**Hand-over after customer visit: tilting rotary table for small milling machines**

The customer supplies model engineers and small toolrooms. Their users drill hole circles, mill arcs and cut angled faces on bench mills, and today they re-clamp the work for every angle. They want a hand-cranked rotary table that also tilts. Expected volume is 2,000 a year.

**Work**
- Seats work up to 85 mm across, clamped with the users' own DIN 508 size 8 T-nuts (M6).
- Carries 300 N pressing down anywhere on the table, and 8 N m of cutting torque about its axis.

**Turning**
- Turns without end. Angles are read to 10 minutes of arc, with under 10 minutes of lost motion.
- Feeds by hand during a cut, with no more than 50 N at the handle. The table stays put when the hand lets go.
- It must lock for drilling.
- The drive can be released, so that the table turns directly by hand while work is clocked true.

**Tilting**
- From level to upright, held at any angle under the full load and read to 2 degrees.
- Users want to clamp the tilt by hand, without a spanner.
- Level and upright must be repeatable, and adjustable against an indicator.

**On the mill**
- Bolts down with two M8 or 3/8 in cap screws in one T-slot of the mill's table.
- The sole stays within 160 x 140 mm. Handles may overhang it but must clear the mill's table.
- No higher than 75 mm when level, because headroom under the spindle is short.
- No more than 6 kg, since it is lifted on and off by hand.

**Surroundings**
- Chips, cutting oil and no power supply. Wear must be taken up with ordinary keys and spanners.

Processes and suppliers are open.

---

**What the brief comes down to**

Three cases govern, at 300 N and 8 N m:
- Cutting torque on the drive.
- A load at the table's rim trying to turn the tilt.
- Height: 75 mm must hold base, tilt axis, gears and table.

**Decisions**

1. **Hinge at one edge.** A pivot under the table's middle shortens the load's lever, but the table's edge must then swing past the base. For an 85 mm table with a 12 mm pin's axis 9 mm under it, an 11.5 mm plate, 42.5 mm of swing, those 9 mm and a 15 mm table make 78 mm, which is too high. An open base would save the plate but lose the tie between the ears. So the head hinges at its front edge on a 12 mm pin, 25 mm above the sole, and the table's face lies at 67 mm. The table's axis is then 50.5 mm from the pivot.

2. **A friction clamp for the tilt.** A second worm and sector would never slip, but tilt is set only now and then.
   - An M8 screw rides in a curved slot, 24 mm from the pivot, and squeezes the ear between washer and head.
   - A load at the table's rim gives 300 N x 100.5 mm = 30 N m. The whole 5.33 kg at 50.5 mm adds under 3, so 33 N m is needed.
   - With friction at 0.15, thread and head take 1.57 mm of torque arm. A spanner at 10 N m gives 6.4 kN, and two faces hold 2 x 0.15 x 6.4 kN x 24 mm = 46 N m.
   - A 17 mm lever serves light cuts. One 1 mm longer would strike the mill's table: the tip clears it by 0.5 mm at level.

3. **A 72:1 single-start worm.** A plain indexing plate cannot feed a cut. With 36 teeth on the same wheel, the 12 mm worm's lead angle would be 5.7°, equal to the friction angle at 0.1, so the table could creep. Seventy-two teeth of module 0.6 give 2.9°, which locks. One turn is 5°, and 60 marks on the dial are 5 minutes each.

4. **A straight-cut, hard wheel.** The wheel has no throat, so neither its height nor the worm's is critical. The price is point contact, at an estimated 2,000 MPa with 8 N m on one tooth, still to be tested. Soft iron or bronze would flow. Worm and wheel are both nitrided 42CrMo4.

5. **An eccentric sleeve for backlash and release.** The shaft runs 1.5 mm off centre in a 20 mm sleeve. A quarter turn moves the worm 1.5 mm out of teeth that engage by 1.2 mm, so the tips clear by 0.3 mm. A dog-point screw in the sleeve's slot sets the mesh and keeps the sleeve in. A pinch screw closes the slit boss on it.

6. **A wide land with one small bearing.** A second 10 mm bearing under the first would raise the face to 77 mm and still resist tipping over a narrow width. Instead the table rides on a greased iron land outside the 58 mm gear room, and a sealed 6003 centres it. A retainer under the inner ring draws the table down with about 300 N. The spindle slides in the ring and no shoulder touches it, so the land always meets first.

7. **A lock that pulls down.** A brass screw presses on a 45° cone under the table, which clamps the table onto its land. The worm carries whatever the lock does not.

8. **Two adjustable stops.** An M6 screw in the base sets level, 64 mm from the pivot. An M5 hexagon head on the head's front face lands on the base at upright. The head then stands 15.5 mm above the sole and passes the front bolt, whose top lies at 13.5 mm for M8 and 15.0 mm for 3/8 in.

**How 2,000 a year are made**

- **Base, body, table:** sand-cast iron, with 1° draft and 2 mm of stock on machined faces of base and body. Both pivot holes in the base are reamed in one pass. Land and bearing seat are cut in one holding, from above and below.
- **Worm wheel:** turned, drilled, hobbed and nitrided; the bore is then ground true to the teeth. It is a separate ring so that the hob can run out.
- **Worm shaft:** turned, threaded, keyway milled, nitrided and journal ground.
- **Sleeve, spring seat, handwheel, crank pins, dial, retainer, level stop, clamp washer, lever:** turned from free-cutting steel.
- **Pivot pin and clamp screw:** turned from C45. **Lock screw:** turned from brass.
- **Scale and pointer:** laser-cut sheet. The aluminium scale is then rolled and scored.
- **Bought:** bearing, key, thrust and end washers, lock nut, wave washer and all other screws.

**Order of assembly**

1. Press the bearing into the body and fit the upright stop.
2. Screw the wheel to the table. Grease the land, lower the spindle through the bearing, and fit the retainer. Set the drag, then tighten the jam screw down the centre hole.
3. Put the worm shaft in its sleeve and set 0.01 mm of end play with the nut. Add spring seat and key.
4. Slide the sleeve into the body with the worm swung out. Fit keeper and pinch screw, and set the mesh at the wheel's tightest place.
5. Fit wave washer, dial, handwheel with its crank pins, lock screw and pointer.
6. Fit the level stop and the scale to the base, set the head between the ears, push in the pivot pin and lock it.
7. Fit the tilt clamp. Set both stops, then zero the pointer.

**Check against the brief**

- **85 mm work, size 8 T-nuts:** met. The flat face is 97 mm across; slots are 8 mm wide, with head room of 13.5 x 6.3 mm for the nut's 13 x 6 mm.
- **300 N and 8 N m:** to be tested. The land carries the 300 N. 8 N m puts 370 N on one tooth: the stress at its root must still be worked out, and tooth wear is not known.
- **Endless turning, read to 10 minutes:** met, at 5 minutes a mark. Rim, dial and tilt scale carry no figures, so marks are counted. Is that enough for the customer, or must figures be stamped?
- **Lost motion under 10 minutes:** to be tested. Flanks 0.010, journal 0.015 and end play 0.010 mm make 0.035 mm at 21.6 mm radius, or 5.6 minutes where the mesh is set. Looser places round the wheel and the shaft's tilt in its sleeve add to it.
- **50 N at the handle:** to be tested. Cutting torque of 8 N m and about 3 N m of drag put 510 N on the worm. 510 N x (6 x 0.157 + 7.6 x 0.1) mm = 0.87 N m, or 36 N at the 24 mm crank. Friction of the overhung shaft in its sleeve comes on top and may use up the rest.
- **Stays put:** met by the lead angle. Even at a friction of 0.05 the load drives the worm with 6 x 0.05 = 0.30 mm of arm, while thread and flange resist with (6 + 6) x 0.05 = 0.60 mm.
- **Lock for drilling:** to be tested. I estimate 4 N m by fingers and 8 N m by screwdriver; the worm backs it up.
- **Drive released:** met, with 0.3 mm between the tips, though the land still drags with about 1.5 N m, or 30 N at the rim.
- **Tilt range, read to 2°:** met, at 1° a mark.
- **Tilt held at full load:** to be tested dry, missed with oil. A spanner gives 46 N m against 33, but oil on the two faces alone would lower that: at a friction of 0.1 to 31 N m, and the loaded head could drop. The cure is the same as for the next point.
- **Clamped by hand:** missed at full load. 150 N on the lever at 20 mm holds about 14 N m; a central 300 N with the head's weight needs up to 18. The lever must be gripped 100 mm from the screw and lift to re-set on teeth, so that it never has to point down at the mill's table. Its 15 N m gives 9.6 kN, and 2 x 0.1 x 9.6 kN x 24 mm = 46 N m even with oil; screw, ear and the washer that bridges the ear's slot must be checked for 13.5 kN, which the same pull gives once thread and head are oiled too.
- **Level and upright:** adjustable; repeatability is to be tested. The level stop's thread ends at its pad, so in a plain tapped hole it would adjust upwards only. A counterbore in the pad, 6.6 mm wide and 1 mm deep, lets it go down by 1 mm too. With 3/8 in bolts only about 0.7 mm of that can be used, because the head then meets the rear one.
- **Two bolts in one slot:** met, 103 mm apart. The front one is reached with the table level, the rear one with it upright.
- **Sole:** met, 142 x 126 mm of 160 x 140.
- **Handles clear the mill:** met at the handwheel, not shown at the lever. The lever clears by only 0.5 mm, the handwheel by 5.5 mm with the worm swung out. With the level stop fully down, 0.1 and 3.5 mm are left. Tolerances of lever, screw and pivot can use up the lever's share, so the long lever that lifts to re-set must replace it.
- **Height:** met, 67 mm of 75. **Mass:** met, 5.33 kg of 6.
- **Chips and oil:** the table covers the gears; sealing at the land is to be tested. No power is needed, since all is moved by hand.
- **Wear:** met for teeth, end play and land; the bores of shaft and pivot have no adjustment. Keeper, end-play nut and retainer screw take it up, though the nut needs the handwheel off. Would the customer accept a spare sleeve for the shaft, and a reamed bore with a thicker pin for the pivot?

The model that follows still has the short lever. It can't be released until the long lever has held the full load with oiled faces, the clamp's parts are shown to bear 13.5 kN, the other tests above are passed and the customer has accepted a cure for the worn bores and settled the question of figures.

design.py (build123d, millimetres) builds the pieces and their assembly, and ends with product, the parts list, where each made piece names the folder of its shop programs. Its other words: bodies: what moves as one, the first standing still; joins: how the copies of a body hold; joints: a tree, each at 0 in the pose drawn; after: joints that move first; holds_by: the pair that keeps a setting, or hand, or load; flexible: thin and springy; stops: copies that meet at the end of a range; couples: gears, screws, belts and cables; order: each copy with the way it comes from, and how far; show: about six seconds of the product at work; stands: false if it is held, hung or bolted down; mounted: what a wall, door or bench holds; carries: the load of its use; yearly: how many are made in a year; spec: the ratings, loads, sizes and flows of such a product; turn: leaves its place by turning. Part 1 of 2:

FILE: design.py
"""Tilting rotary table, 100 mm: 72:1 worm drive, four T-slots, friction-clamped tilt."""
from math import acos, atan, cos, degrees, pi, radians, sin, tan

from build123d import *


TILT, TABLE_TURN, CRANK_TURN, DIAL_TURN, LOCK_TURN = 52, -4, 162, 23, 45

# Fits, edges, castings
RUN = 0.04  # play of a running fit, off the shaft
SLIP = 0.02  # play of a locating fit
PRESS = 0.012  # of a tenon, before it is knurled
END_PLAY = 0.01  # of the worm, as set by its nut
EDGE, LEAD_IN = 0.5, 0.8
DRAFT, STOCK, CAST_R = 1, 2, 3

# Base: x = 0 under the pivot, y = 0 under the table's centre
PLATE_T = 11.5
NOSE_X, NOSE_Y, NOSE_R = -38.5, (-11, 19), 20
TAIL_X, TAIL_Y = 103.5, (-14, 24)
FRONT_CORNER_X, REAR_CORNER_X, NEAR_Y, FAR_Y = -24, 84, -48.5, 60
PIVOT_Z, PIVOT_D = 25, 12
EAR_OUT, EAR_IN, EAR_FRONT, EAR_R, EAR_EDGE = -66, -51.5, -17, 34, 1  # the slotted ear
ROOT_R = 2.286  # blend under the slotted ear
LUG_IN, LUG_R, LUG_LEAN = 49.7, 18, 5  # the plain ear
CLAMP_R, CLAMP_ANGLE = 24, 1  # the clamp screw about the pivot, with the table level; its lever swings clear above the sole
ARC_W, ARC_FROM, ARC_TO = 9, -3, 102
BOLTS, BOLT_D, BOLT_SEAT_D, BOLT_SEAT_Z = [(x, 2) for x in (-18, 85)], 10, 16, 5.5  # for M8 or 3/8 cap screws; in line
PAD_AT, PAD_SIZE, PAD_Z, PAD_SINK, STOP_LOCK_Z = (64, 45), (22, 18), 12.5, 1, 6  # the level stop's plain neck can go down into the sink

# Body: origin on its top face, on the table's axis
TABLE_X, DECK = 50.5, 27  # from the pivot
BODY_H, BODY_HALF, BODY_FRONT, BODY_REAR = 36, 49.5, -60, 51
CORNER_X, CORNER_Y = 24, -21
WAIST_AT, WAIST_R, WAIST_ARC, LEDGE_Z = (5, -4.5), 45, 50, -23
CHEEK_X, CHEEK_W, CHEEK_H, CHEEK_R = 20, 24, 18, 6  # the pad that the clamp draws onto the ear
HEEL = 4  # chamfer that clears the base
BOSS_ANGLE, BOSS_FACE, JAW_X, JAW_Y, JAW_R = 27, 55, 14, 66.5, 8
PINCH_AT, PINCH_SEAT_D, PINCH_SEAT_Z = (23.5, 60), 9.5, -5.2
SLIT_W, SLIT_SAW, SLIT_END = 1, 50, (61, 39)  # the saw's centre, across and along the worm
CROSS_W, CROSS_SAW, CROSS_AT = 2.5, 63, (22.5, 28.5, 29)  # frees the upper jaw; from the sleeve's axis
ROOM_D, ROOM_Z, SHOULDER_D, SHOULDER_Z = 58, -20, 31, -22  # gear room
BEARING_BORE, BEARING_D, BEARING_W = 17, 35, 10  # ISO 15 size 6003, sealed on both sides
BEARING_Z = SHOULDER_Z - BEARING_W
HOUSING_D = BEARING_D - 0.012  # M7
POCKET_D, POCKET_END = 18, -10  # room for the worm
LOCK_ANGLE, LOCK_Z, LOCK_MOUTH = -49, -5.5, 52  # with the screw out, the gear room is greased through this hole
GREASE_ANGLES, GREASE_TO, GREASE_CUTTER, GREASE_DEPTH = range(0, 360, 120), 44, 3.175, 0.6  # grooves from the gear room into the land
UPRIGHT_AT, UPRIGHT_L, UPRIGHT_HEAD = (40, -13), 12, 3.5  # stop screw in the front face, set to 90 degrees
INDEX_ANGLE, INDEX_R, INDEX_DEPTH = 60, (50, 56), 0.25  # the rim is read at this line
POINTER_AT = (44.5, -5)  # from the pivot

# Table: origin on its underside
TABLE_D, TABLE_T, TABLE_EDGE = 100, 15, 1.5
RINGS, RING_CUTTER, RING_DEPTH = [16.5 + 8.5 * i for i in range(4)], 1.587, 0.5
SLOT_W, SLOT_HEAD_W, SLOT_HEAD_H, SLOT_DEPTH = 8, 13.5, 6.3, 11.3
MOUTH_D, CENTRE_D, CENTRE_DEPTH = 17, 7, 13
SKIRT_D, SKIRT_Z, HUB_D, SPIGOT_D, SPIGOT_Z, SPINDLE_Z = 56, -8, 38, 20, -21, -31.5
NECK_D, CONE_Z = 51, -7.5  # the lock bears on the skirt's 45 degree cone and draws the table down
NECK_Z = CONE_Z + (SKIRT_D - NECK_D) / 2
SPINDLE_D = BEARING_BORE - 0.01  # g5: it slides in the ring as the retainer draws the table onto its land
FINE, BOLD, FLUTE = (0.794, 0.09), (1.191, 0.09), (1.587, 0.22)  # end mill, and how deep its flank cuts the line
RIM_TICKS = [(FINE, 2.5, [a for a in range(360) if a % 5]), (BOLD, 3.3, range(0, 360, 10)), (BOLD, 4.6, range(5, 360, 10))]

# Worm gear: single start, right hand; worm and wheel are nitrided on a core of 30 HRC, packed with lithium EP grease and run in at assembly
# The wheel is hobbed straight through at the worm's lead angle, with no throat
MODULE, TEETH, FLANK, BACKLASH = 0.6, 72, 20, 0.01  # the journal's play adds 0.015 of backlash
WORM_PD, WORM_HALF, WORM_EDGE, WORM_Z, WORM_PHASE = 12, 8, 1.5, -15, 0.28
WHEEL_W, WHEEL_SCREW_R, WHEEL_SEAT_D, WHEEL_SEAT = 8, 14.5, 6.5, 3.3
LEAD, LEAD_ANGLE = pi * MODULE, degrees(atan(MODULE / WORM_PD))
WORM_D, WORM_ROOT = WORM_PD + 2 * MODULE, WORM_PD - 2.5 * MODULE
WORM_FLOOR = LEAD / 2 + BACKLASH - 2.5 * MODULE * tan(radians(FLANK))
WHEEL_D, CENTRES = MODULE * (TEETH + 2), (MODULE * TEETH + WORM_PD) / 2
HUB_Z = WORM_Z + WHEEL_W / 2

# Worm unit: its pieces share one origin, the middle of the worm
ECCENTRIC, SLEEVE_D, SLEEVE_FROM = 1.5, 20, 18
MESH_SWING = 90  # from the stop in mesh to the stop where the worm is furthest from the wheel
KEEP_AT, KEEP_W, KEEP_R, DOG_D, DOG_L = 24, 3.6, 8.5, 3.5, 2.5  # the keeper's dog point in the sleeve's slot
KEEP_SLANT = 25  # the slot's floor is two flats that the dog meets; a turn of the keeper alters the backlash by 0.15
KEEP_FLATS = (KEEP_SLANT - 90, MESH_SWING - KEEP_SLANT - 90)
KEEP_FLOOR = KEEP_R * cos(radians(KEEP_SLANT)) - DOG_D / 2 * sin(radians(KEEP_SLANT))
COLLAR_D, COLLAR_TO, SLEEVE_TO = 40, 60.5, 64.5
THRUST_D, THRUST_AT, WASHER_H = 21, 60, 2
SHAFT_D, FLANGE_D, FLANGE_FROM, FLANGE_TO = 10, 14, 14, SLEEVE_FROM - END_PLAY
STORE_D, STORE_FROM, STORE_TO = 9, 33, 45  # a waist in the journal stores its grease
THREAD_FROM, THREAD_TO, SEAT_D, SHAFT_TO = 60, 74.5, 8, 93  # M10 x 1
RELIEF_D, RELIEF_W = 7.6, 0.8  # lets the spring seat lie flat on the shaft's shoulder
SPRING_SEAT_D, SPRING_SEAT_T = 24, 2
WAVE_BORE, WAVE_D, WAVE_T, WAVES, WAVE_FREE, WAVE_FITTED = 13.2, 18.8, 0.25, 3, 1.6, 1.2  # 40 N: the dial slips at 0.13 N m
PILOT_D, PILOT_AT, DIAL_BORE = 13, THREAD_TO + SPRING_SEAT_T, 26
WEB_AT = PILOT_AT + WAVE_FITTED
KEY_W, KEY_L, KEY_AT, KEY_SINK, KEY_RISE = 2, 8, 81, 1.2, 1  # DIN 6885 for an 8 mm shaft
DIAL_D, DIAL_FROM, BAND_D, BAND_FROM, DIAL_TO = 36, 64.8, 39, 74.5, 79.5
DIAL_TICKS = [(FINE, 2.5, [a for a in range(0, 360, 6) if a % 36]), (BOLD, 4.6, range(0, 360, 36))]  # 5 minutes each
SLEEVE_TICKS = [(BOLD, 3.5, [90])]  # the dial is read at this line
GRIP_D, GRIP_FROM, GRIP_TO = 60, 88, 100.5
COLLAR_FLUTES = [(FLUTE, 6, [360 * i / 96 for i in range(96)])]
KNURL_ANGLE = 120  # diamond knurls: diameter, from, to, starts, rows
GRIP_KNURL, DIAL_KNURL = (GRIP_D, GRIP_FROM, GRIP_TO, 90, 5), (BAND_D, BAND_FROM, DIAL_TO, 80, 3)
RECESS_D, RECESS_AT, END_WASHER_H = 13, 93.5, 1.6
CRANK_R, LONG_PIN, SHORT_PIN = 24, 29, 18
ROD_D, TENON_D, TENON_L, TENON_HOLE = 7.938, 6, 7.5, 9  # 5/16 bright bar

# Tilt clamp, pivot, lock, stop, retainer
WASHER_D, WASHER_BORE, WASHER_T = 21, 8.4, 3
HEX_AF, HEX_L, DOME_D, DOME_H, CLAMP_L, CLAMP_THREAD = 15.875, 21.5, 18.5, 6, 32, 20
HEX_FACE_D, HEX_FACE_H = 11.5, 0.3  # a small bearing face leaves more of the torque for clamping
LEVER_AT, LEVER_L, CROWN = 12.5, 17, 2
PIVOT_L, PIVOT_PROUD, PIVOT_WAIST_D, PIVOT_WAIST_W = 127.5, 2, 11, 6
PIVOT_LOCK_Y = (LUG_IN + FAR_Y) / 2
PIVOT_WAIST_AT = EAR_OUT - PIVOT_PROUD - PIVOT_LOCK_Y
KNOB_D, KNOB_H, LOCK_L, LOCK_TIP_D, LOCK_TIP_L, LOCK_CONE = 11, 9.5, 29, 3.8, 3.5, 1.5  # tip
KNOB_KNURL = (KNOB_D, 0, KNOB_H, 30, 6)
STOP_D, STOP_H, STOP_L = 7.5, 2, 12.5
DRIVER_W, DRIVER_DEPTH = 1.191, 1.2  # screwdriver slots, as wide as a stock cutter
RETAINER_D, RETAINER_T, SINK_D = 22, 4, 13.44  # seat for ISO 10642 M6
DRAW_L, JAM_L = 16, 8  # the retainer's screw preloads bearing and land with 300 N; a jam screw down the centre hole locks it
SET_L, PINCH_L = 10, 20

# Tilt scale and pointer
SHEET_T, SCALE_W, SCALE_Y, SCALE_FRONT, SCALE_FOOT = 0.76, 12, -58.5, -15, 2
SCALE_SCREW_X, SCALE_SCREW_Z = -10, 7.5
POINTER_D, POINTER_TIP_D, POINTER_TIP_R, POINTER_LAG = 9.5, 0.4, 36, 19
SCALE_TICKS = [(4, [a for a in range(90) if a % 5]), (5, range(5, 90, 10)), (6.5, range(0, 91, 10))]
SCORE_DEPTH, SCORE_FROM = 0.18, 40  # a 60 degree point scores all ticks from one direction

PITCH = {3: 0.5, 4: 0.7, 5: 0.8, 6: 1, 8: 1.25}  # ISO metric coarse
CLEAR = {3: 3.4, 4: 4.5, 5: 5.5, 6: 6.6}  # ISO 273 medium
UP, DOWN = (Align.CENTER, Align.CENTER, Align.MIN), (Align.CENTER, Align.CENTER, Align.MAX)
FAR = 300  # beyond any piece


def polar(r, angle):
    return r * cos(radians(angle)), r * sin(radians(angle))


def side(y, x=0, z=PIVOT_Z):
    """A plane on the pivot's axis that looks toward -y."""
    return Plane(origin=(x, y, z), x_dir=(1, 0, 0), z_dir=(0, -1, 0))


def body_side(y):
    return side(y, -TABLE_X, -DECK)


def boss_plane(across, z):
    """In the body: its z runs along the worm, its x away from the wheel, its y up."""
    return Plane(origin=(*polar(across, BOSS_ANGLE + 90), z), x_dir=polar(1, BOSS_ANGLE + 90), z_dir=polar(1, BOSS_ANGLE))


WORM, SLEEVE = boss_plane(CENTRES, WORM_Z), boss_plane(CENTRES, WORM_Z - ECCENTRIC)
SLIT_CENTRE = boss_plane(SLIT_END[0], SLEEVE.origin.Z).offset(SLIT_END[1]).origin
POINTER_REACH = Vector(polar(POINTER_TIP_R, -POINTER_LAG)) - Vector(POINTER_AT)

# Tapped holes: mouth, direction, thread, tapped depth, drilled depth
BASE_TAPS = {
    "stop": (Vector(*PAD_AT, PAD_Z - PAD_SINK), (0, 0, -1), 6, 13.5, 15),
    "scale top": (Vector(SCALE_SCREW_X, SCALE_Y, PIVOT_Z + EAR_R), (0, 0, -1), 4, 5.3, 6.4),
    "scale foot": (Vector(EAR_R, SCALE_Y, SCALE_SCREW_Z), (-1, 0, 0), 4, 6, 8),
    "pivot lock": (Vector(-LUG_R - EDGE, PIVOT_LOCK_Y, PIVOT_Z), (1, 0, 0), 5, 15, 17),
    "stop lock": (Vector(PAD_AT[0], FAR_Y, STOP_LOCK_Z), (0, -1, 0), 5, 13.5, 15),
}
BODY_TAPS = {
    "clamp": (body_side(EAR_IN).from_local_coords(polar(CLAMP_R, CLAMP_ANGLE)), (0, 1, 0), 8, 18, 22),
    "pointer": (body_side(-BODY_HALF).from_local_coords(POINTER_AT), (0, 1, 0), 3, 6.5, 8),
    "pinch": (Vector(*PINCH_AT, SLEEVE.origin.Z), (0, 0, -1), 5, 11.5, 14),
    "keeper": (boss_plane(CENTRES, -BODY_H).offset(KEEP_AT).origin, (0, 0, 1), 5, 12, 14),
    "lock": (Vector(*polar(LOCK_MOUTH, LOCK_ANGLE), LOCK_Z), (*polar(-1, LOCK_ANGLE), 0), 5, 25, 27),
    "upright": (Vector(BODY_FRONT, *UPRIGHT_AT), (1, 0, 0), 5, 13.5, 16),
}


def chamfered(corners):
    """The (diameter, z) points of a profile; a third number on a corner chamfers it."""
    places, points = [Vector(c[0] / 2, c[1]) for c in corners], []
    for i, (corner, place) in enumerate(zip(corners, places)):
        neighbours = places[i - 1], places[(i + 1) % len(places)]
        points += [place + (n - place).normalized() * corner[2] for n in neighbours] if len(corner) > 2 else [place]
    return [(2 * p.X, p.Y) for p in points]


def section(*corners):
    """The half section of a round piece."""
    with BuildSketch(Plane.XZ, mode=Mode.PRIVATE) as half:
        Polygon(*[(d / 2, z) for d, z in chamfered(corners)], align=None)
    return half.sketch


def domed(d, z, rise, foot):
    """The half section of a rod from foot to z, with a spherical end."""
    with BuildSketch(Plane.XZ, mode=Mode.PRIVATE) as half:
        with BuildLine():
            Polyline((0, z), (0, foot), (d / 2, foot), (d / 2, z - rise))
            TangentArc((0, z), (d / 2, z - rise), tangent=(1, 0))
        make_face()
    return half.sketch


def ring(bore, d, height):
    with BuildPart(mode=Mode.PRIVATE) as part:
        revolve(section((bore, 0), (d, 0), (d, height), (bore, height)))
    return part.part


def drilled(d, depth, tap=0, thread=0):
    """What a 118 degree drill, and a tap after it, take away below z = 0."""
    mouth = [(tap, 0), (tap, -thread), (d, -thread)] if tap else [(d, 0)]
    with BuildPart(mode=Mode.PRIVATE) as hole:
        revolve(section((0, 0), *mouth, (d, -depth), (0, -depth - 0.3 * d)))
    return hole.part


def tapped(at, along, d, thread, depth):
    return Plane(origin=at, z_dir=-Vector(along)) * drilled(round(d - PITCH[d], 1), depth, d, thread)


def graduation(d, z, ticks, way=1):
    """What is cut from a drum for its ticks, starting at its edge z."""
    return [Solid.make_cylinder(cutter / 2, length, Plane((*polar((d + cutter) / 2 - depth, a), z), polar(1, a), (0, 0, way)))
            for (cutter, depth), length, angles in ticks for a in angles]


def knurl(d, z0, z1, starts, rows):
    """What a diamond knurl takes from a drum: all but its pyramids."""
    step = (z1 - z0) / rows / 2
    radii, around = (d / 2 - step / tan(radians(KNURL_ANGLE / 2)), d / 2 - 0.02), range(2 * starts)
    grid = [[(*polar(radii[(i + j) % 2], 180 * i / starts), z0 + j * step) for i in around] for j in range(2 * rows + 1)]
    facets = [grid[0], grid[-1]]
    for j, (low, high) in enumerate(zip(grid, grid[1:])):
        for i in around:
            a, b, c, e = low[i - 1], low[i], high[i], high[i - 1]
            facets += [(a, b, c), (a, c, e)] if (i + j) % 2 else [(a, b, e), (b, c, e)]
    return Solid.make_cylinder(d, z1 - z0, Plane.XY.offset(z0)) - Solid(Shell([Face(Wire.make_polygon(f)) for f in facets]))


def nearest(sketch, *points):
    return [sketch.vertices().sort_by_distance(p)[0] for p in points]


def base_casting():
    """The base as poured, with stock on the sole and the ears."""
    top, out, r = PLATE_T - PIVOT_Z, EAR_OUT - STOCK - 1, EAR_R + STOCK
    with BuildSketch(Plane.XY.offset(-STOCK)) as plan:
        Polygon((NOSE_X, NOSE_Y[1]), (NOSE_X, NOSE_Y[0]), (EAR_FRONT + EDGE, out), (r, out), (r, NEAR_Y),
                (REAR_CORNER_X, NEAR_Y), (TAIL_X, TAIL_Y[0]), (TAIL_X, TAIL_Y[1]), (REAR_CORNER_X, FAR_Y), (FRONT_CORNER_X, FAR_Y), align=None)
        fillet(plan.vertices().filter_by(lambda v: v.X >= REAR_CORNER_X or v.Y >= FAR_Y), CAST_R)
        fillet(plan.vertices().group_by(Axis.X)[0], NOSE_R)
    with BuildPart() as plate:
        extrude(plan.sketch, PLATE_T + STOCK, taper=DRAFT)
        fillet(plate.edges().group_by(Axis.Z)[-1], 1)
    with BuildPart() as casting:
        with BuildSketch(side(0)) as ear:
            Polygon((-r, top - CAST_R), (r + 1, top - CAST_R), (r + 1, r), (EAR_FRONT + 1, r), (EAR_FRONT, top), (-r, top), align=None)
            fillet(nearest(ear, (r, r)), r)
            fillet(nearest(ear, (EAR_FRONT, top)), CAST_R)
        extrude(amount=FAR)
        with BuildSketch(side(0)) as lug:
            x, z = polar(LUG_R, LUG_LEAN)
            foot = x + (z - top) * tan(radians(LUG_LEAN))
            with BuildLine():
                Polyline((-x, z), (-foot, top), (-r, top), (-r, top - CAST_R), (r, top - CAST_R), (r, top), (foot, top), (x, z))
                ThreePointArc((x, z), (0, LUG_R), (-x, z))
            make_face()
            fillet(nearest(lug, (-foot, top), (foot, top)), CAST_R)
        extrude(amount=-FAR)
        with BuildSketch(Plane.YZ) as gap:  # draft between the ears
            with Locations(((EAR_IN + LUG_IN) / 2, PLATE_T)):
                half, flare = (LUG_IN - EAR_IN) / 2 - STOCK, FAR * tan(radians(DRAFT))
                Polygon((-half, 0), (half, 0), (half + flare, FAR), (-half - flare, FAR), align=None)
            fillet(gap.vertices().group_by(Axis.Y)[0], CAST_R)
        extrude(amount=FAR, both=True, mode=Mode.SUBTRACT)
        extrude(plan.sketch, PIVOT_Z + r + 2 * STOCK, taper=DRAFT, mode=Mode.INTERSECT)
        add(plate.part)
        with BuildSketch(Plane((*PAD_AT, PLATE_T))):
            RectangleRounded(*PAD_SIZE, 1.5)
        extrude(amount=PAD_Z - PLATE_T, taper=20)
    return casting.part


def make_base():
    with BuildPart() as base:
        add(base_casting())
        split(bisect_by=Plane.XY)
        split(bisect_by=side(EAR_OUT), keep=Keep.BOTTOM)
        with BuildSketch(Plane.YZ) as gap:
            Polygon((EAR_IN, PLATE_T), (LUG_IN, PLATE_T), (LUG_IN, FAR), (EAR_IN, FAR), align=None)
            fillet(nearest(gap, (EAR_IN, PLATE_T)), ROOT_R)
        extrude(amount=EAR_R + 3 * STOCK, both=True, mode=Mode.SUBTRACT)
        with BuildSketch(side(NEAR_Y)) as seat:  # of the scale
            Polygon((EAR_R, -EAR_R), (EAR_R + 5, -EAR_R), (EAR_R + 5, FAR), (-EAR_R, FAR), (-EAR_R, EAR_R), (EAR_R, EAR_R), align=None)
            fillet(nearest(seat, (EAR_R, EAR_R)), EAR_R)
        extrude(amount=FAR, mode=Mode.SUBTRACT)
        chamfer(base.faces().sort_by(Axis.Y)[0].edges().filter_by(lambda e: e.center().Z > PLATE_T), EAR_EDGE)
        with BuildSketch(side(NEAR_Y)):
            SlotArc(Edge.make_circle(CLAMP_R, start_angle=ARC_FROM, end_angle=ARC_TO), ARC_W)
        extrude(amount=FAR, mode=Mode.SUBTRACT)
        with Locations(side(EAR_OUT)):
            Hole(PIVOT_D / 2)
        with Locations(*[(x, y, PLATE_T) for x, y in BOLTS]):
            CounterBoreHole(BOLT_D / 2, BOLT_SEAT_D / 2, PLATE_T - BOLT_SEAT_Z)
        with Locations((*PAD_AT, PAD_Z)):
            Cylinder(CLEAR[6] / 2, PAD_SINK, align=DOWN, mode=Mode.SUBTRACT)
        for tap in BASE_TAPS.values():
            add(tapped(*tap), mode=Mode.SUBTRACT)
    return base.part


def body_casting():
    """The body as poured, with stock on top, bottom, front, sides, boss and bores."""
    c, s = polar(1, BOSS_ANGLE)
    half, boss, jaw, foot = BODY_HALF + STOCK, BOSS_FACE + STOCK, JAW_X - STOCK, Plane.XY.offset(-BODY_H - STOCK)
    with BuildPart() as casting:
        with BuildSketch(foot) as plan:
            Polygon((BODY_FRONT - STOCK, -half), (CORNER_X, -half), (BODY_REAR, CORNER_Y), (BODY_REAR, (boss - BODY_REAR * c) / s),
                    ((boss - JAW_Y * s) / c, JAW_Y), (jaw, JAW_Y), (jaw, half), (BODY_FRONT - STOCK, half), align=None)
            fillet(nearest(plan, (jaw, half)), JAW_R - STOCK)
            fillet(nearest(plan, (jaw, JAW_Y), (BODY_REAR, CORNER_Y)), 1.5)
        extrude(amount=BODY_H + 2 * STOCK, taper=DRAFT)
        with BuildSketch(foot):
            with Locations((CHEEK_X - TABLE_X, EAR_IN)):
                Rectangle(CHEEK_W + 2 * STOCK, 2 * STOCK)
        extrude(amount=CHEEK_H + 2 * STOCK, taper=DRAFT)
        with BuildSketch(Plane(origin=WAIST_AT, x_dir=(0, -1, 0), z_dir=(-1, 0, 0))) as waist:
            root, lip = [(WAIST_R - z * tan(radians(DRAFT)), z) for z in (LEDGE_Z, 2 * STOCK)]
            Polygon(root, (2 * WAIST_R, LEDGE_Z), (2 * WAIST_R, lip[1]), lip, align=None)
            fillet(nearest(waist, root), 2)
        revolve(axis=Axis(WAIST_AT, (0, 0, 1)), revolution_arc=WAIST_ARC, mode=Mode.SUBTRACT)
        room, eye, floor = ROOM_D - 2 * STOCK, SHOULDER_D - 2 * STOCK, ROOM_Z + STOCK
        revolve(section((0, STOCK), (room, STOCK), (room - 2, floor, 2), (eye, floor), (eye - 2, foot.origin.Z), (0, foot.origin.Z)), mode=Mode.SUBTRACT)
    return casting.part


def make_body():
    with BuildPart() as body:
        add(body_casting())
        with Locations((BODY_FRONT, 0, 0)):
            Box(FAR, FAR, BODY_H, align=(Align.MIN, Align.CENTER, Align.MAX), mode=Mode.INTERSECT)
        split(bisect_by=WORM.offset(BOSS_FACE), keep=Keep.BOTTOM)
        split(bisect_by=body_side(EAR_IN), keep=Keep.BOTTOM)
        with BuildSketch(body_side(-BODY_HALF)):
            Rectangle(FAR, FAR)
            with Locations((CHEEK_X, DECK - BODY_H)):
                RectangleRounded(CHEEK_W, 2 * CHEEK_H, CHEEK_R, mode=Mode.SUBTRACT)
        extrude(amount=FAR, mode=Mode.SUBTRACT)
        with BuildSketch() as flank:
            Polygon((-FAR, BODY_HALF), (JAW_X, BODY_HALF), (JAW_X, FAR), (-FAR, FAR), align=None)
            fillet(nearest(flank, (JAW_X, BODY_HALF)), JAW_R)
        extrude(amount=-BODY_H, mode=Mode.SUBTRACT)
        chamfer(body.faces().sort_by(Axis.X)[0].edges().sort_by(Axis.Z)[0], HEEL)
        revolve(section((0, 0), (ROOM_D, 0), (ROOM_D, ROOM_Z), (SHOULDER_D, ROOM_Z), (SHOULDER_D, SHOULDER_Z), (HOUSING_D, SHOULDER_Z),
                        (HOUSING_D, EDGE - BODY_H), (HOUSING_D + 2 * EDGE, -BODY_H), (0, -BODY_H)), mode=Mode.SUBTRACT)
        for angle in GREASE_ANGLES:
            with Locations(Plane((*polar(GREASE_TO, angle), GREASE_CUTTER / 2 - GREASE_DEPTH), (0, 0, 1), polar(1, angle))):
                Cylinder(GREASE_CUTTER / 2, GREASE_TO, align=DOWN, mode=Mode.SUBTRACT)
                Sphere(GREASE_CUTTER / 2, 0, align=UP, mode=Mode.SUBTRACT)
        with Locations(SLEEVE.offset(BOSS_FACE)):
            add(drilled(POCKET_D, BOSS_FACE - POCKET_END), mode=Mode.SUBTRACT)
            Cylinder(SLEEVE_D / 2, BOSS_FACE - SLEEVE_FROM + 1, align=DOWN, mode=Mode.SUBTRACT)
        with BuildSketch(Plane(SLIT_CENTRE, x_dir=WORM.z_dir)):
            SlotCenterPoint((SLIT_SAW, 0), (0, 0), SLIT_SAW)
        extrude(amount=SLIT_W / 2, both=True, mode=Mode.SUBTRACT)
        with Locations(SLEEVE.location * Pos(CROSS_AT)):
            Cylinder(CROSS_SAW / 2, CROSS_W, align=UP, mode=Mode.SUBTRACT)
        with Locations(PINCH_AT):
            CounterBoreHole(CLEAR[5] / 2, PINCH_SEAT_D / 2, -PINCH_SEAT_Z, -SLEEVE.origin.Z)
        with Locations(body_side(-BODY_HALF)):
            Hole(PIVOT_D / 2)
        for tap in BODY_TAPS.values():
            add(tapped(*tap), mode=Mode.SUBTRACT)
        with BuildSketch(Plane.YZ.rotated((0, 0, INDEX_ANGLE)).offset(INDEX_R[0])):
            RegularPolygon(INDEX_DEPTH, 4)
        extrude(amount=INDEX_R[1] - INDEX_R[0], mode=Mode.SUBTRACT)
    return body.part


WHEEL_SCREWS = [polar(WHEEL_SCREW_R, a) for a in range(0, 360, 60)]
SPINDLE_TAP = (Vector(0, 0, SPINDLE_Z), (0, 0, 1), 6, 24, 27)  # through to the centre hole
WHEEL_TAPS = [(Vector(x, y, HUB_Z), (0, 0, 1), 3, 7, 9) for x, y in WHEEL_SCREWS]
SHAFT_TAP = (Vector(0, 0, SHAFT_TO), (0, 0, -1), 4, 7.5, 9.5)
SPINDLE = [(0, SPINDLE_Z), (SPINDLE_D, SPINDLE_Z, EDGE), (SPINDLE_D, SPIGOT_Z)]
HUB = [(SPIGOT_D - SLIP, SPIGOT_Z, 0.3), (SPIGOT_D - SLIP, HUB_Z), (HUB_D, HUB_Z, EDGE), (HUB_D, SKIRT_Z)]
SKIRT = [(SKIRT_D, SKIRT_Z), (SKIRT_D, CONE_Z), (NECK_D, NECK_Z), (NECK_D, 0), (TABLE_D, 0)]


def make_table():
    with BuildPart() as table:
        revolve(section(*SPINDLE, *HUB, *SKIRT, (TABLE_D, TABLE_T, TABLE_EDGE), (0, TABLE_T)))
        with Locations((0, 0, TABLE_T - RING_DEPTH + RING_CUTTER / 2)):
            for r in RINGS:
                Torus(r, RING_CUTTER / 2, mode=Mode.SUBTRACT)
        with BuildSketch(Plane.XZ, Plane.YZ):
            with Locations((0, TABLE_T - SLOT_DEPTH)):
                Rectangle(SLOT_W, SLOT_DEPTH, align=(Align.CENTER, Align.MIN))
                Rectangle(SLOT_HEAD_W, SLOT_HEAD_H, align=(Align.CENTER, Align.MIN))
            with Locations((0, TABLE_T)):
                RegularPolygon(SLOT_W / 2 + EDGE, 4)
        extrude(amount=TABLE_D, both=True, mode=Mode.SUBTRACT)
        with Locations((0, 0, TABLE_T - SLOT_DEPTH)):
            Cylinder(MOUTH_D / 2, SLOT_DEPTH, align=UP, mode=Mode.SUBTRACT)
            add(drilled(CENTRE_D, CENTRE_DEPTH), mode=Mode.SUBTRACT)
        add([tapped(*tap) for tap in (SPINDLE_TAP, *WHEEL_TAPS)], mode=Mode.SUBTRACT)
        add(graduation(TABLE_D, 0, RIM_TICKS), mode=Mode.SUBTRACT)
    return table.part


def tooth_gap(z):
    """The section between two of the wheel's teeth, z from its middle plane."""
    pitch_r, flank = MODULE * TEETH / 2, radians(FLANK)

    def involute(r, hand):
        roll = acos(pitch_r * cos(flank) / r)
        half = pi / 2 / TEETH - tan(flank) + flank + tan(roll) - roll
        return polar(r, degrees(pi / TEETH + z * tan(radians(LEAD_ANGLE)) / pitch_r + hand * half))

    left, right = [[involute(pitch_r + k * MODULE, hand) for k in (-1.25, 0, 1.25)] for hand in (-1, 1)]
    with BuildSketch(Plane.XY.offset(WHEEL_W / 2 + z), mode=Mode.PRIVATE) as gap:
        with BuildLine():
            ThreePointArc(*left)
            ThreePointArc(*right)
            Line(left[0], right[0])
            Line(left[-1], right[-1])
        make_face()
    return gap.sketch


def make_worm_wheel():
    end = WHEEL_W / 2 + EDGE
    with BuildPart() as gap:
        loft([tooth_gap(z) for z in (-end, 0, end)])
    with BuildPart() as wheel:
        revolve(section((SPIGOT_D, 0), (WHEEL_D, 0), (WHEEL_D, WHEEL_W), (SPIGOT_D, WHEEL_W, EDGE)))
        with PolarLocations(0, TEETH):
            add(gap.part, mode=Mode.SUBTRACT)
        with Locations(*WHEEL_SCREWS):
            Hole(CLEAR[3] / 2)
            Cylinder(WHEEL_SEAT_D / 2, WHEEL_SEAT, align=UP, mode=Mode.SUBTRACT)
    return wheel.part


WORM_END = [(0, -WORM_HALF), (WORM_D, -WORM_HALF, WORM_EDGE), (WORM_D, WORM_HALF, WORM_EDGE), (SHAFT_D, WORM_HALF),
            (SHAFT_D, FLANGE_FROM), (FLANGE_D, FLANGE_FROM)]
CRANK_END = [(0, SHAFT_TO), (SEAT_D - SLIP, SHAFT_TO, EDGE), (SEAT_D - SLIP, THREAD_TO), (SHAFT_D - RUN, THREAD_TO, EDGE),
             (SHAFT_D - RUN, FLANGE_TO), (FLANGE_D, FLANGE_TO)]


def make_worm_shaft():
    with BuildPart() as groove:
        with BuildSketch(Plane.XZ):
            with Locations((WORM_ROOT / 2, 0)):
                depth = 3 * MODULE
                mouth = WORM_FLOOR / 2 + depth * tan(radians(FLANK))
                Polygon((0, -WORM_FLOOR / 2), (depth, -mouth), (depth, mouth), (0, WORM_FLOOR / 2), align=None)
        sweep(path=Edge.make_helix(LEAD, LEAD, WORM_PD / 2), is_frenet=True)
    with BuildPart() as shaft:
        revolve(section(*WORM_END, *CRANK_END[::-1]).rotate(Axis.Z, 90))
        with Locations((0, 0, THREAD_TO)):
            add(ring(RELIEF_D, SHAFT_D, RELIEF_W), mode=Mode.SUBTRACT)
        with Locations((0, 0, STORE_FROM)):
            add(ring(STORE_D, SHAFT_D, STORE_TO - STORE_FROM), mode=Mode.SUBTRACT)
        for turn in range(-5, 5):
            with Locations((0, 0, WORM_PHASE + turn * LEAD)):
                add(groove.part, mode=Mode.SUBTRACT)
        with BuildSketch(Plane.YZ.offset(SEAT_D / 2 - KEY_SINK)):
            with Locations((0, KEY_AT)):
                SlotOverall(KEY_L, KEY_W, rotation=90)
        extrude(amount=KEY_W, mode=Mode.SUBTRACT)
        add(tapped(*SHAFT_TAP), mode=Mode.SUBTRACT)
    return shaft.part


COLLAR = [(0, SLEEVE_TO), (DIAL_D, SLEEVE_TO), (DIAL_D, COLLAR_TO), (COLLAR_D, COLLAR_TO, EDGE), (COLLAR_D, BOSS_FACE)]


def make_sleeve():
    with BuildPart() as sleeve:
        seat = section((0, SLEEVE_FROM), (SLEEVE_D - SLIP, SLEEVE_FROM, EDGE), (SLEEVE_D - SLIP, BOSS_FACE), (0, BOSS_FACE))
        revolve(Pos(0, -ECCENTRIC) * seat, Axis((0, -ECCENTRIC, 0), (0, 0, 1)))
        with Locations(*[Pos(0, -ECCENTRIC, KEEP_AT) * Rot(0, 0, angle) * Pos(KEEP_FLOOR, 0) for angle in KEEP_FLATS]):
            Box(SLEEVE_D, SLEEVE_D, KEEP_W, align=(Align.MIN, Align.CENTER, Align.CENTER), mode=Mode.SUBTRACT)
        revolve(section(*COLLAR, (0, BOSS_FACE)))
        with Locations((0, 0, SLEEVE_TO)):
            CounterBoreHole(SHAFT_D / 2, THRUST_D / 2, SLEEVE_TO - THRUST_AT)
        add(graduation(DIAL_D, SLEEVE_TO, SLEEVE_TICKS, -1) + graduation(COLLAR_D, COLLAR_TO, COLLAR_FLUTES, -1), mode=Mode.SUBTRACT)
    return sleeve.part


def make_spring_seat():
    return ring(SEAT_D, SPRING_SEAT_D, SPRING_SEAT_T)


DIAL_RIM = [(0, DIAL_FROM), (DIAL_D, DIAL_FROM), (DIAL_D, BAND_FROM), (BAND_D, BAND_FROM, EDGE)]


def make_dial():
    with BuildPart() as dial:
        revolve(section(*DIAL_RIM, (BAND_D, DIAL_TO, EDGE), (0, DIAL_TO)))
        with Locations((0, 0, WEB_AT)):
            Hole(PILOT_D / 2)
            Cylinder(DIAL_BORE / 2, WEB_AT - DIAL_FROM, align=DOWN, mode=Mode.SUBTRACT)
        add(graduation(DIAL_D, DIAL_FROM, DIAL_TICKS), mode=Mode.SUBTRACT)
        add(knurl(*DIAL_KNURL), mode=Mode.SUBTRACT)
    return dial.part


HANDWHEEL_HUB = [(0, PILOT_AT), (PILOT_D - RUN, PILOT_AT, 0.2), (PILOT_D - RUN, DIAL_TO), (DIAL_D, DIAL_TO, EDGE), (DIAL_D, GRIP_FROM, EDGE),
                 (GRIP_D, GRIP_FROM, LEAD_IN)]


def make_handwheel():
    with BuildPart() as wheel:
        revolve(section(*HANDWHEEL_HUB, (GRIP_D, GRIP_TO, LEAD_IN), (0, GRIP_TO)))
        with Locations((0, 0, GRIP_TO)):
            CounterBoreHole(SEAT_D / 2, RECESS_D / 2, GRIP_TO - RECESS_AT)
            Box(SEAT_D / 2 + KEY_RISE, KEY_W, GRIP_TO - PILOT_AT, align=(Align.MIN, Align.CENTER, Align.MAX), mode=Mode.SUBTRACT)
            with PolarLocations(CRANK_R, 2):
                add(drilled(TENON_D, TENON_HOLE), mode=Mode.SUBTRACT)
        add(knurl(*GRIP_KNURL), mode=Mode.SUBTRACT)
    return wheel.part


TENON = [(0, -TENON_L), (TENON_D + PRESS, -TENON_L, EDGE), (TENON_D + PRESS, 0), (ROD_D, 0)]


def make_crank_pin(length):
    with BuildPart() as pin:
        revolve(section(*TENON, (ROD_D, length, LEAD_IN), (0, length)))
    return pin.part


def make_long_pin():
    return make_crank_pin(LONG_PIN)


def make_short_pin():
    return make_crank_pin(SHORT_PIN)


def make_lever():
    with BuildPart() as lever:
        revolve(section(*TENON[:-1], (0, 0)))
        revolve(domed(ROD_D, LEVER_L, CROWN, 0))
    return lever.part


CLAMP_SHANK = [(0, -CLAMP_L), (8, -CLAMP_L, LEAD_IN), (8, 0), (HEX_FACE_D, 0), (HEX_FACE_D, HEX_FACE_H)]


def make_clamp_screw():
    with BuildPart() as screw:
        with BuildSketch():
            RegularPolygon(HEX_AF / 2, 6, major_radius=False)
        extrude(amount=HEX_L)
        revolve(domed(DOME_D, HEX_L, DOME_H, HEX_FACE_H), mode=Mode.INTERSECT)
        revolve(section(*CLAMP_SHANK, (0, HEX_FACE_H)))
        with Locations(Plane((0, HEX_AF / 2, LEVER_AT), z_dir=(0, 1, 0))):
            add(drilled(TENON_D, TENON_HOLE), mode=Mode.SUBTRACT)
    return screw.part


def make_clamp_washer():
    with BuildPart() as washer:
        revolve(section((WASHER_BORE, 0), (WASHER_D, 0), (WASHER_D, WASHER_T, LEAD_IN), (WASHER_BORE, WASHER_T)))
    return washer.part


def make_pivot_pin():
    with BuildPart() as pin:
        d, low, high = PIVOT_D - RUN, PIVOT_WAIST_AT - PIVOT_WAIST_W / 2, PIVOT_WAIST_AT + PIVOT_WAIST_W / 2
        revolve(section((0, -PIVOT_L), (d, -PIVOT_L, EDGE), (d, low), (PIVOT_WAIST_D, low), (PIVOT_WAIST_D, high), (d, high), (d, 0, LEAD_IN), (0, 0)))
    return pin.part


LOCK_SHANK = [(0, -LOCK_L), (LOCK_TIP_D, -LOCK_L, LOCK_CONE), (LOCK_TIP_D, LOCK_TIP_L - LOCK_L - 0.6), (5, LOCK_TIP_L - LOCK_L), (5, 0), (KNOB_D, 0, LEAD_IN)]


def make_lock_screw():
    with BuildPart() as screw:
        revolve(section(*LOCK_SHANK, (KNOB_D, KNOB_H, EDGE), (0, KNOB_H)))
        with Locations((0, 0, KNOB_H)):
            Box(2 * KNOB_D, DRIVER_W, DRIVER_DEPTH, align=DOWN, mode=Mode.SUBTRACT)
        add(knurl(*KNOB_KNURL), mode=Mode.SUBTRACT)
    return screw.part


STOP_SHANK = [(0, -STOP_L), (6, -STOP_L, LEAD_IN), (6, 0), (STOP_D, 0)]


def make_level_stop():
    with BuildPart() as stop:
        revolve(section(*STOP_SHANK, (STOP_D, STOP_H, 0.3), (0, STOP_H)))
        with Locations((0, 0, STOP_H)):
            Box(2 * STOP_D, DRIVER_W, DRIVER_DEPTH, align=DOWN, mode=Mode.SUBTRACT)
    return stop.part


def make_retainer():
    with BuildPart() as retainer:
        revolve(section((0, 0), (RETAINER_D, 0), (RETAINER_D, -RETAINER_T, EDGE), (0, -RETAINER_T)))
        with Locations(Plane((0, 0, -RETAINER_T), z_dir=(0, 0, -1))):
            CounterSinkHole(CLEAR[6] / 2, SINK_D / 2, counter_sink_angle=90)
    return retainer.part


def scale_tick(tilt):
    """The root of the tick that the pointer shows at this tilt."""
    angle, r = tilt - POINTER_LAG, EAR_R + SHEET_T - SCORE_DEPTH
    return polar(r, angle) if angle > 0 else (r, polar(POINTER_TIP_R, angle)[1])


def make_scale():
    """Lies about the pivot, with z along it."""
    r, foot = EAR_R + SHEET_T, SCALE_FOOT - PIVOT_Z
    with BuildPart() as strip:
        with BuildSketch() as bent:
            Polygon((EAR_R, foot), (r, foot), (r, r), (SCALE_FRONT, r), (SCALE_FRONT, EAR_R), (EAR_R, EAR_R), align=None)
            fillet(nearest(bent, (EAR_R, EAR_R)), EAR_R)
            fillet(nearest(bent, (r, r)), r)
        extrude(amount=SCALE_W / 2, both=True)
        with Locations(Plane((SCALE_SCREW_X, r, 0), z_dir=(0, 1, 0)), Plane((r, SCALE_SCREW_Z - PIVOT_Z, 0), z_dir=(1, 0, 0))):
            Hole(CLEAR[4] / 2, 2 * SHEET_T)
        for length, tilts in SCALE_TICKS:
            with BuildSketch(Plane.XY.offset(-SCALE_W / 2)):
                with Locations(*map(scale_tick, tilts)):
                    Polygon((0, 0), polar(1, SCORE_FROM - 30), polar(1, SCORE_FROM + 30), align=None)
            extrude(amount=length, mode=Mode.SUBTRACT)
    return strip.part


def pointer_outline():
    with BuildSketch(mode=Mode.PRIVATE) as outline:
        Circle(POINTER_D / 2)
        tip, reach = POINTER_TIP_D / 2, POINTER_REACH.length
        Polygon((0, -POINTER_D / 3), (reach, -tip), (reach, tip), (0, POINTER_D / 3), align=None)
        fillet(outline.vertices().filter_by(lambda v: 0 < v.X < POINTER_D / 2), POINTER_D / 2)
    return outline.sketch


def make_pointer():
    with BuildPart() as pointer:
        extrude(pointer_outline(), SHEET_T)
        Hole(CLEAR[3] / 2)
    return pointer.part


# Bought parts; the bearing's balls and seals and the nut's nylon ring are not drawn
def socket_screw(d, length, key, head):
    """Cap, countersunk or set screw; head is its half section, which ends at the top."""
    top = head[-1][1]
    with BuildPart() as screw:
        revolve(section((0, -length), (d, -length, min(0.12 * d, 0.6)), *head, (0, top)))
        with BuildSketch(Plane.XY.offset(top)):
            RegularPolygon(key / 2, 6, major_radius=False)
        extrude(amount=-0.5 * d, mode=Mode.SUBTRACT)
    return screw.part


def cap_screw(d, length):
    head, key = {3: (5.5, 2.5), 4: (7, 3), 5: (8.5, 4)}[d]
    return socket_screw(d, length, key, [(d, 0), (head, 0), (head, d, 0.1 * d)])


def tipped_screw(tip_d, tip_l):
    """An M5 set screw with a dog point or a brass pad."""
    with BuildPart() as screw:
        add(socket_screw(5, SET_L - tip_l, 2.5, [(5, 0)]))
        with Locations((0, 0, -SET_L)):
            Cylinder(tip_d / 2, tip_l, align=UP)
    return screw.part


def hex_screw():
    with BuildPart() as screw:
        with BuildSketch():
            RegularPolygon(4, 6, major_radius=False)
        extrude(amount=UPRIGHT_HEAD)
        revolve(section((0, -UPRIGHT_L), (5, -UPRIGHT_L, 0.6), (5, 0), (0, 0)))
    return screw.part


def wave_washer():
    """At its free height, about its middle plane."""
    rise = (WAVE_FREE - WAVE_T) / 2
    rims = [Edge.make_spline([Vector(*polar(d / 2, a), rise * cos(radians(WAVES * a)) - WAVE_T / 2) for a in range(0, 360, 10)], periodic=True)
            for d in (WAVE_BORE, WAVE_D)]
    with BuildPart() as washer:
        add(Solid.extrude(Face.make_surface_from_curves(*rims), (0, 0, WAVE_T)))
    return washer.part


def pan_screw(d, length):
    head, high = {3: (5.6, 2.4), 4: (8, 3.1)}[d]
    with BuildPart() as screw:
        revolve(section((0, -length), (d, -length, 0.12 * d), (d, 0), (head, 0), (head, high), (0, high)))
        fillet(screw.edges().filter_by(GeomType.CIRCLE).sort_by(Axis.Z)[-1], 0.6 * high)
        with BuildSketch(Plane.XY.offset(high)):
            Rectangle(d, d / 4)
            Rectangle(d / 4, d)
        extrude(amount=-0.55 * high, mode=Mode.SUBTRACT)
    return screw.part


def lock_nut():
    with BuildPart() as nut:
        with BuildSketch():
            RegularPolygon(8, 6, major_radius=False)
            Circle(SHAFT_D / 2, mode=Mode.SUBTRACT)
        extrude(amount=8.4)
        revolve(section((SHAFT_D, 0), (15, 0), (15, 11.4, 1), (SHAFT_D, 11.4)))
    return nut.part


def parallel_key():
    with BuildPart() as key:
        with BuildSketch(Plane.YZ):
            SlotOverall(KEY_L, KEY_W, rotation=90)
        extrude(amount=KEY_W)
    return key.part

FLIP = Rot(180, 0, 0)
BODY = Pos(0, 0, PIVOT_Z) * Rot(0, -TILT, 0) * Pos(TABLE_X, 0, DECK)
TABLE = BODY * Rot(0, 0, TABLE_TURN)
BEARING = BODY * Pos(0, 0, BEARING_Z)
UNIT = BODY * WORM.location
SEAT = BODY * SLEEVE.location
CRANK = UNIT * Rot(0, 0, CRANK_TURN)
CLAMP = side(EAR_OUT).location * Pos(*polar(CLAMP_R, CLAMP_ANGLE + TILT), WASHER_T)
LOCK_POINT = NECK_D / 2 + NECK_Z - LOCK_Z + LOCK_TIP_D / 2 - LOCK_CONE
LOCK = BODY * Rot(0, 0, LOCK_ANGLE) * Pos(LOCK_POINT + LOCK_L, 0, LOCK_Z) * Rot(0, 90, LOCK_TURN)
POINTER = BODY * body_side(-BODY_HALF).location * Plane(POINTER_AT, x_dir=POINTER_REACH).location
UPRIGHT = BODY * Pos(PLATE_T - PIVOT_Z - TABLE_X + UPRIGHT_HEAD, *UPRIGHT_AT) * Rot(0, -90, 0)
PINCH = BODY * Pos(*PINCH_AT, PINCH_SEAT_Z)
KEEPER = SEAT * Pos(0, -KEEP_R - SET_L, KEEP_AT) * Rot(90, 0, 0)

if __name__ == "__main__":
    scale_screw, wheel_screw = pan_screw(4, 5), cap_screw(3, 10)
    assembly = Compound(children=[
        Location() * make_base(),  # Base-1
        side(EAR_OUT - PIVOT_PROUD).location * make_pivot_pin(),  # Pivot pin-1
        Pos(-PIVOT_WAIST_D / 2 - SET_L, PIVOT_LOCK_Y, PIVOT_Z) * Rot(0, -90, 0) * socket_screw(5, SET_L, 2.5, [(5, 0)]),  # Set screw-1
        Pos(*PAD_AT, PIVOT_Z + DECK - BODY_H - STOP_H) * make_level_stop(),  # Level stop-1
        Pos(PAD_AT[0], PAD_AT[1] + 3 + SET_L, STOP_LOCK_Z) * Rot(-90, 0, 0) * tipped_screw(3, 1),  # Padded set screw-1
        side(SCALE_Y).location * make_scale(),  # Scale-1
        Pos(SCALE_SCREW_X, SCALE_Y, PIVOT_Z + EAR_R + SHEET_T) * scale_screw,  # Scale screw-1
        Pos(EAR_R + SHEET_T, SCALE_Y, SCALE_SCREW_Z) * Rot(0, 90, 0) * scale_screw,  # Scale screw-2
        BODY * make_body(),  # Body-1
        POINTER * make_pointer(),  # Pointer-1
        POINTER * Pos(0, 0, SHEET_T) * pan_screw(3, 6),  # Pointer screw-1
        UPRIGHT * hex_screw(),  # Upright stop screw-1
        BEARING * ring(23, BEARING_D, BEARING_W),  # Bearing outer ring-1
        BEARING * ring(BEARING_BORE, 22.8, BEARING_W),  # Bearing inner ring-1
        TABLE * make_table(),  # Table-1
        TABLE * Pos(0, 0, HUB_Z - WHEEL_W) * make_worm_wheel(),  # Worm wheel-1
        *[TABLE * Pos(x, y, HUB_Z - WHEEL_W + WHEEL_SEAT) * FLIP * wheel_screw for x, y in WHEEL_SCREWS],  # Wheel screw
        BEARING * make_retainer(),  # Retainer-1
        BEARING * Pos(0, 0, -RETAINER_T) * FLIP * socket_screw(6, DRAW_L, 4, [(6, 3 - SINK_D / 2), (SINK_D, 0)]),  # Retainer screw-1
        BEARING * Pos(0, 0, DRAW_L + JAM_L - RETAINER_T) * socket_screw(6, JAM_L, 3, [(6, 0)]),  # Jam screw-1
        LOCK * make_lock_screw(),  # Lock screw-1
        UNIT * make_sleeve(),  # Sleeve-1
        KEEPER * tipped_screw(DOG_D, DOG_L),  # Keeper set screw-1
        PINCH * cap_screw(5, PINCH_L),  # Pinch screw-1
        CRANK * make_worm_shaft(),  # Worm shaft-1
        CRANK * Pos(0, 0, THRUST_AT) * ring(10.5, 20, WASHER_H),  # Thrust washer-1
        CRANK * Pos(0, 0, THRUST_AT + WASHER_H) * lock_nut(),  # End-play nut-1
        CRANK * Pos(0, 0, THREAD_TO) * make_spring_seat(),  # Spring seat-1
        CRANK * Pos(0, 0, PILOT_AT + WAVE_FITTED / 2) * wave_washer(),  # Wave washer-1
        CRANK * Pos(SEAT_D / 2 - KEY_SINK, 0, KEY_AT) * parallel_key(),  # Key-1
        UNIT * Rot(0, 0, DIAL_TURN) * make_dial(),  # Dial-1
        CRANK * make_handwheel(),  # Handwheel-1
        CRANK * Pos(CRANK_R, 0, GRIP_TO) * make_long_pin(),  # Long pin-1
        CRANK * Pos(-CRANK_R, 0, GRIP_TO) * make_short_pin(),  # Short pin-1
        CRANK * Pos(0, 0, RECESS_AT) * ring(4.3, 12, END_WASHER_H),  # End washer-1
        CRANK * Pos(0, 0, RECESS_AT + END_WASHER_H) * cap_screw(4, 8),  # End screw-1
        CLAMP * Pos(0, 0, -WASHER_T) * make_clamp_washer(),  # Clamp washer-1
        CLAMP * make_clamp_screw(),  # Clamp screw-1
        CLAMP * Pos(0, HEX_AF / 2, LEVER_AT) * Rot(-90, 0, 0) * make_lever(),  # Lever-1
    ])


def way(place, sign=1):
    return Plane(place).z_dir * sign


def about(place):
    return {"at": place.position, "axis": way(place)}


def unscrews(place, d, travel):
    return {"type": "screw", "on": "body", **about(place), "pitch": PITCH[d], "range": [0, 360 * travel / PITCH[d]], "comes_out": True}


def put(copies, source, travel):
    return {"put": copies.split(", "), "from": source, "travel": travel}


def made(folder, material, finish, *threads):
    return {"folder": folder, "material": material, "finish": finish, "threads": list(threads)}


def male(d, pitch, start, end):
    return {"male": True, "d": d, "pitch": pitch, "from": [0, 0, start], "to": [0, 0, end]}


def female(at, along, d, thread, _):
    return {"male": False, "d": d, "pitch": PITCH[d], "from": at, "to": at + Vector(along) * thread}


IRON, STEEL, BLACK, PAINT = "cast iron", "free-cutting steel 11SMnPb30", "blackened steel", "#4a4b4d paint"  # machined faces stay bright
WHEEL_SCREW_NAMES = [f"Wheel screw-{i + 1}" for i in range(len(WHEEL_SCREWS))]

product = {
    "name": "Tilting rotary table, 100 mm",
    "yearly": 2000,
    "pieces": {
        "Base": made("base", IRON, PAINT, *[female(*tap) for tap in BASE_TAPS.values()]),
        "Body": made("body", IRON, PAINT, *[female(*tap) for tap in BODY_TAPS.values()]),
        "Table": made("table", IRON, "ground steel"),
        "Worm wheel": made("worm_wheel", "alloy steel 42CrMo4", "steel"),
        "Worm shaft": made("worm_shaft", "alloy steel 42CrMo4", "steel", male(SHAFT_D, 1, THREAD_FROM, THREAD_TO)),
        "Sleeve": made("sleeve", STEEL, BLACK),
        "Spring seat": made("spring_seat", STEEL, BLACK),
        "Dial": made("dial", STEEL, "satin chrome"),
        "Handwheel": made("handwheel", STEEL, BLACK),
        "Long pin": made("long_pin", STEEL, BLACK),
        "Short pin": made("short_pin", STEEL, BLACK),
        "Retainer": made("retainer", STEEL, BLACK),
        "Lock screw": made("lock_screw", "brass C360", "brass", male(5, PITCH[5], LOCK_TIP_L - LOCK_L, -1.5)),
        "Pivot pin": made("pivot_pin", "steel C45", BLACK),
        "Level stop": made("level_stop", STEEL, "zinc steel", male(6, PITCH[6], -STOP_L, -1.5)),
        "Clamp screw": made("clamp_screw", "steel C45", BLACK, male(8, PITCH[8], -CLAMP_L, CLAMP_THREAD - CLAMP_L)),
        "Clamp washer": made("clamp_washer", STEEL, BLACK),
        "Lever": made("lever", STEEL, BLACK),
        "Scale": made("scale", "aluminium 5052-H32", "aluminium"),
        "Pointer": made("pointer", "stainless steel 304", "stainless steel"),
        "Bearing outer ring": {"bought": "BEARING 6003"},
        "Bearing inner ring": {"bought": "BEARING 6003"},
        "Set screw": {"bought": "ISO4026 M5x10"},
        "Padded set screw": {"bought": "set screw M5 x 10 with brass pad", "material": "steel", "finish": BLACK, "threads": [male(5, PITCH[5], 0, 1 - SET_L)]},
        "Keeper set screw": {"bought": "dog point set screw ISO 4028, M5 x 10, with locking patch", "material": "steel", "finish": BLACK,
                             "threads": [male(5, PITCH[5], 0, DOG_L - SET_L)]},
        "Jam screw": {"bought": "ISO4026 M6x8"},
        "Upright stop screw": {"bought": "ISO4017 M5x12", "finish": BLACK},
        "Scale screw": {"bought": "ISO7045 M4x5", "finish": "zinc steel"},
        "Pointer screw": {"bought": "ISO7045 M3x6", "finish": "zinc steel"},
        "Wheel screw": {"bought": "ISO4762 M3x10"},
        "Retainer screw": {"bought": "ISO10642 M6x16"},
        "Pinch screw": {"bought": "ISO4762 M5x20", "finish": BLACK},
        "End screw": {"bought": "ISO4762 M4x8", "finish": BLACK},
        "Thrust washer": {"bought": "ISO7089 M10"},
        "End-play nut": {"bought": "ISO7040 M10x1"},  # with this fine thread it is sold as ISO 10512
        "Wave washer": {"bought": "preload wave washer 13.2 x 18.8 x 0.25, 1.6 free, 40 N at 1.2", "material": "spring steel", "finish": BLACK, "flexible": True},
        "End washer": {"bought": "thick washer DIN 7349, 4.3 x 12 x 1.6", "material": "steel", "finish": BLACK},
        "Key": {"bought": "parallel key DIN 6885 A, 2 x 2 x 8", "material": "steel", "finish": "steel"},
    },
    "bodies": {  # both tilt stops, pointer, retainer screw and end-play nut are set at assembly and have no joints
        "base": ["Base-1"],
        "body": ["Body-1", "Pointer-1", "Pointer screw-1", "Upright stop screw-1", "Bearing outer ring-1"],
        "pinch screw": ["Pinch screw-1"],
        "keeper screw": ["Keeper set screw-1"],
        "sleeve": ["Sleeve-1"],
        "table": ["Table-1", "Worm wheel-1", *WHEEL_SCREW_NAMES, "Bearing inner ring-1", "Retainer-1", "Retainer screw-1", "Jam screw-1"],
        "worm": ["Worm shaft-1", "Thrust washer-1", "End-play nut-1", "Spring seat-1", "Wave washer-1", "Key-1", "Handwheel-1",
                 "Long pin-1", "Short pin-1", "End washer-1", "End screw-1"],
        "dial": ["Dial-1"],
        "lock screw": ["Lock screw-1"],
        "tilt clamp": ["Clamp screw-1", "Lever-1", "Clamp washer-1"],  # the washer travels with the screw but does not turn
    },
    "joins": [  # the wheel, end and upright stop screws also take thread-locker
        ["Bearing outer ring-1", "Body-1", "press"],
        ["Long pin-1", "Handwheel-1", "press"],
        ["Short pin-1", "Handwheel-1", "press"],
        ["Lever-1", "Clamp screw-1", "press"],
    ],
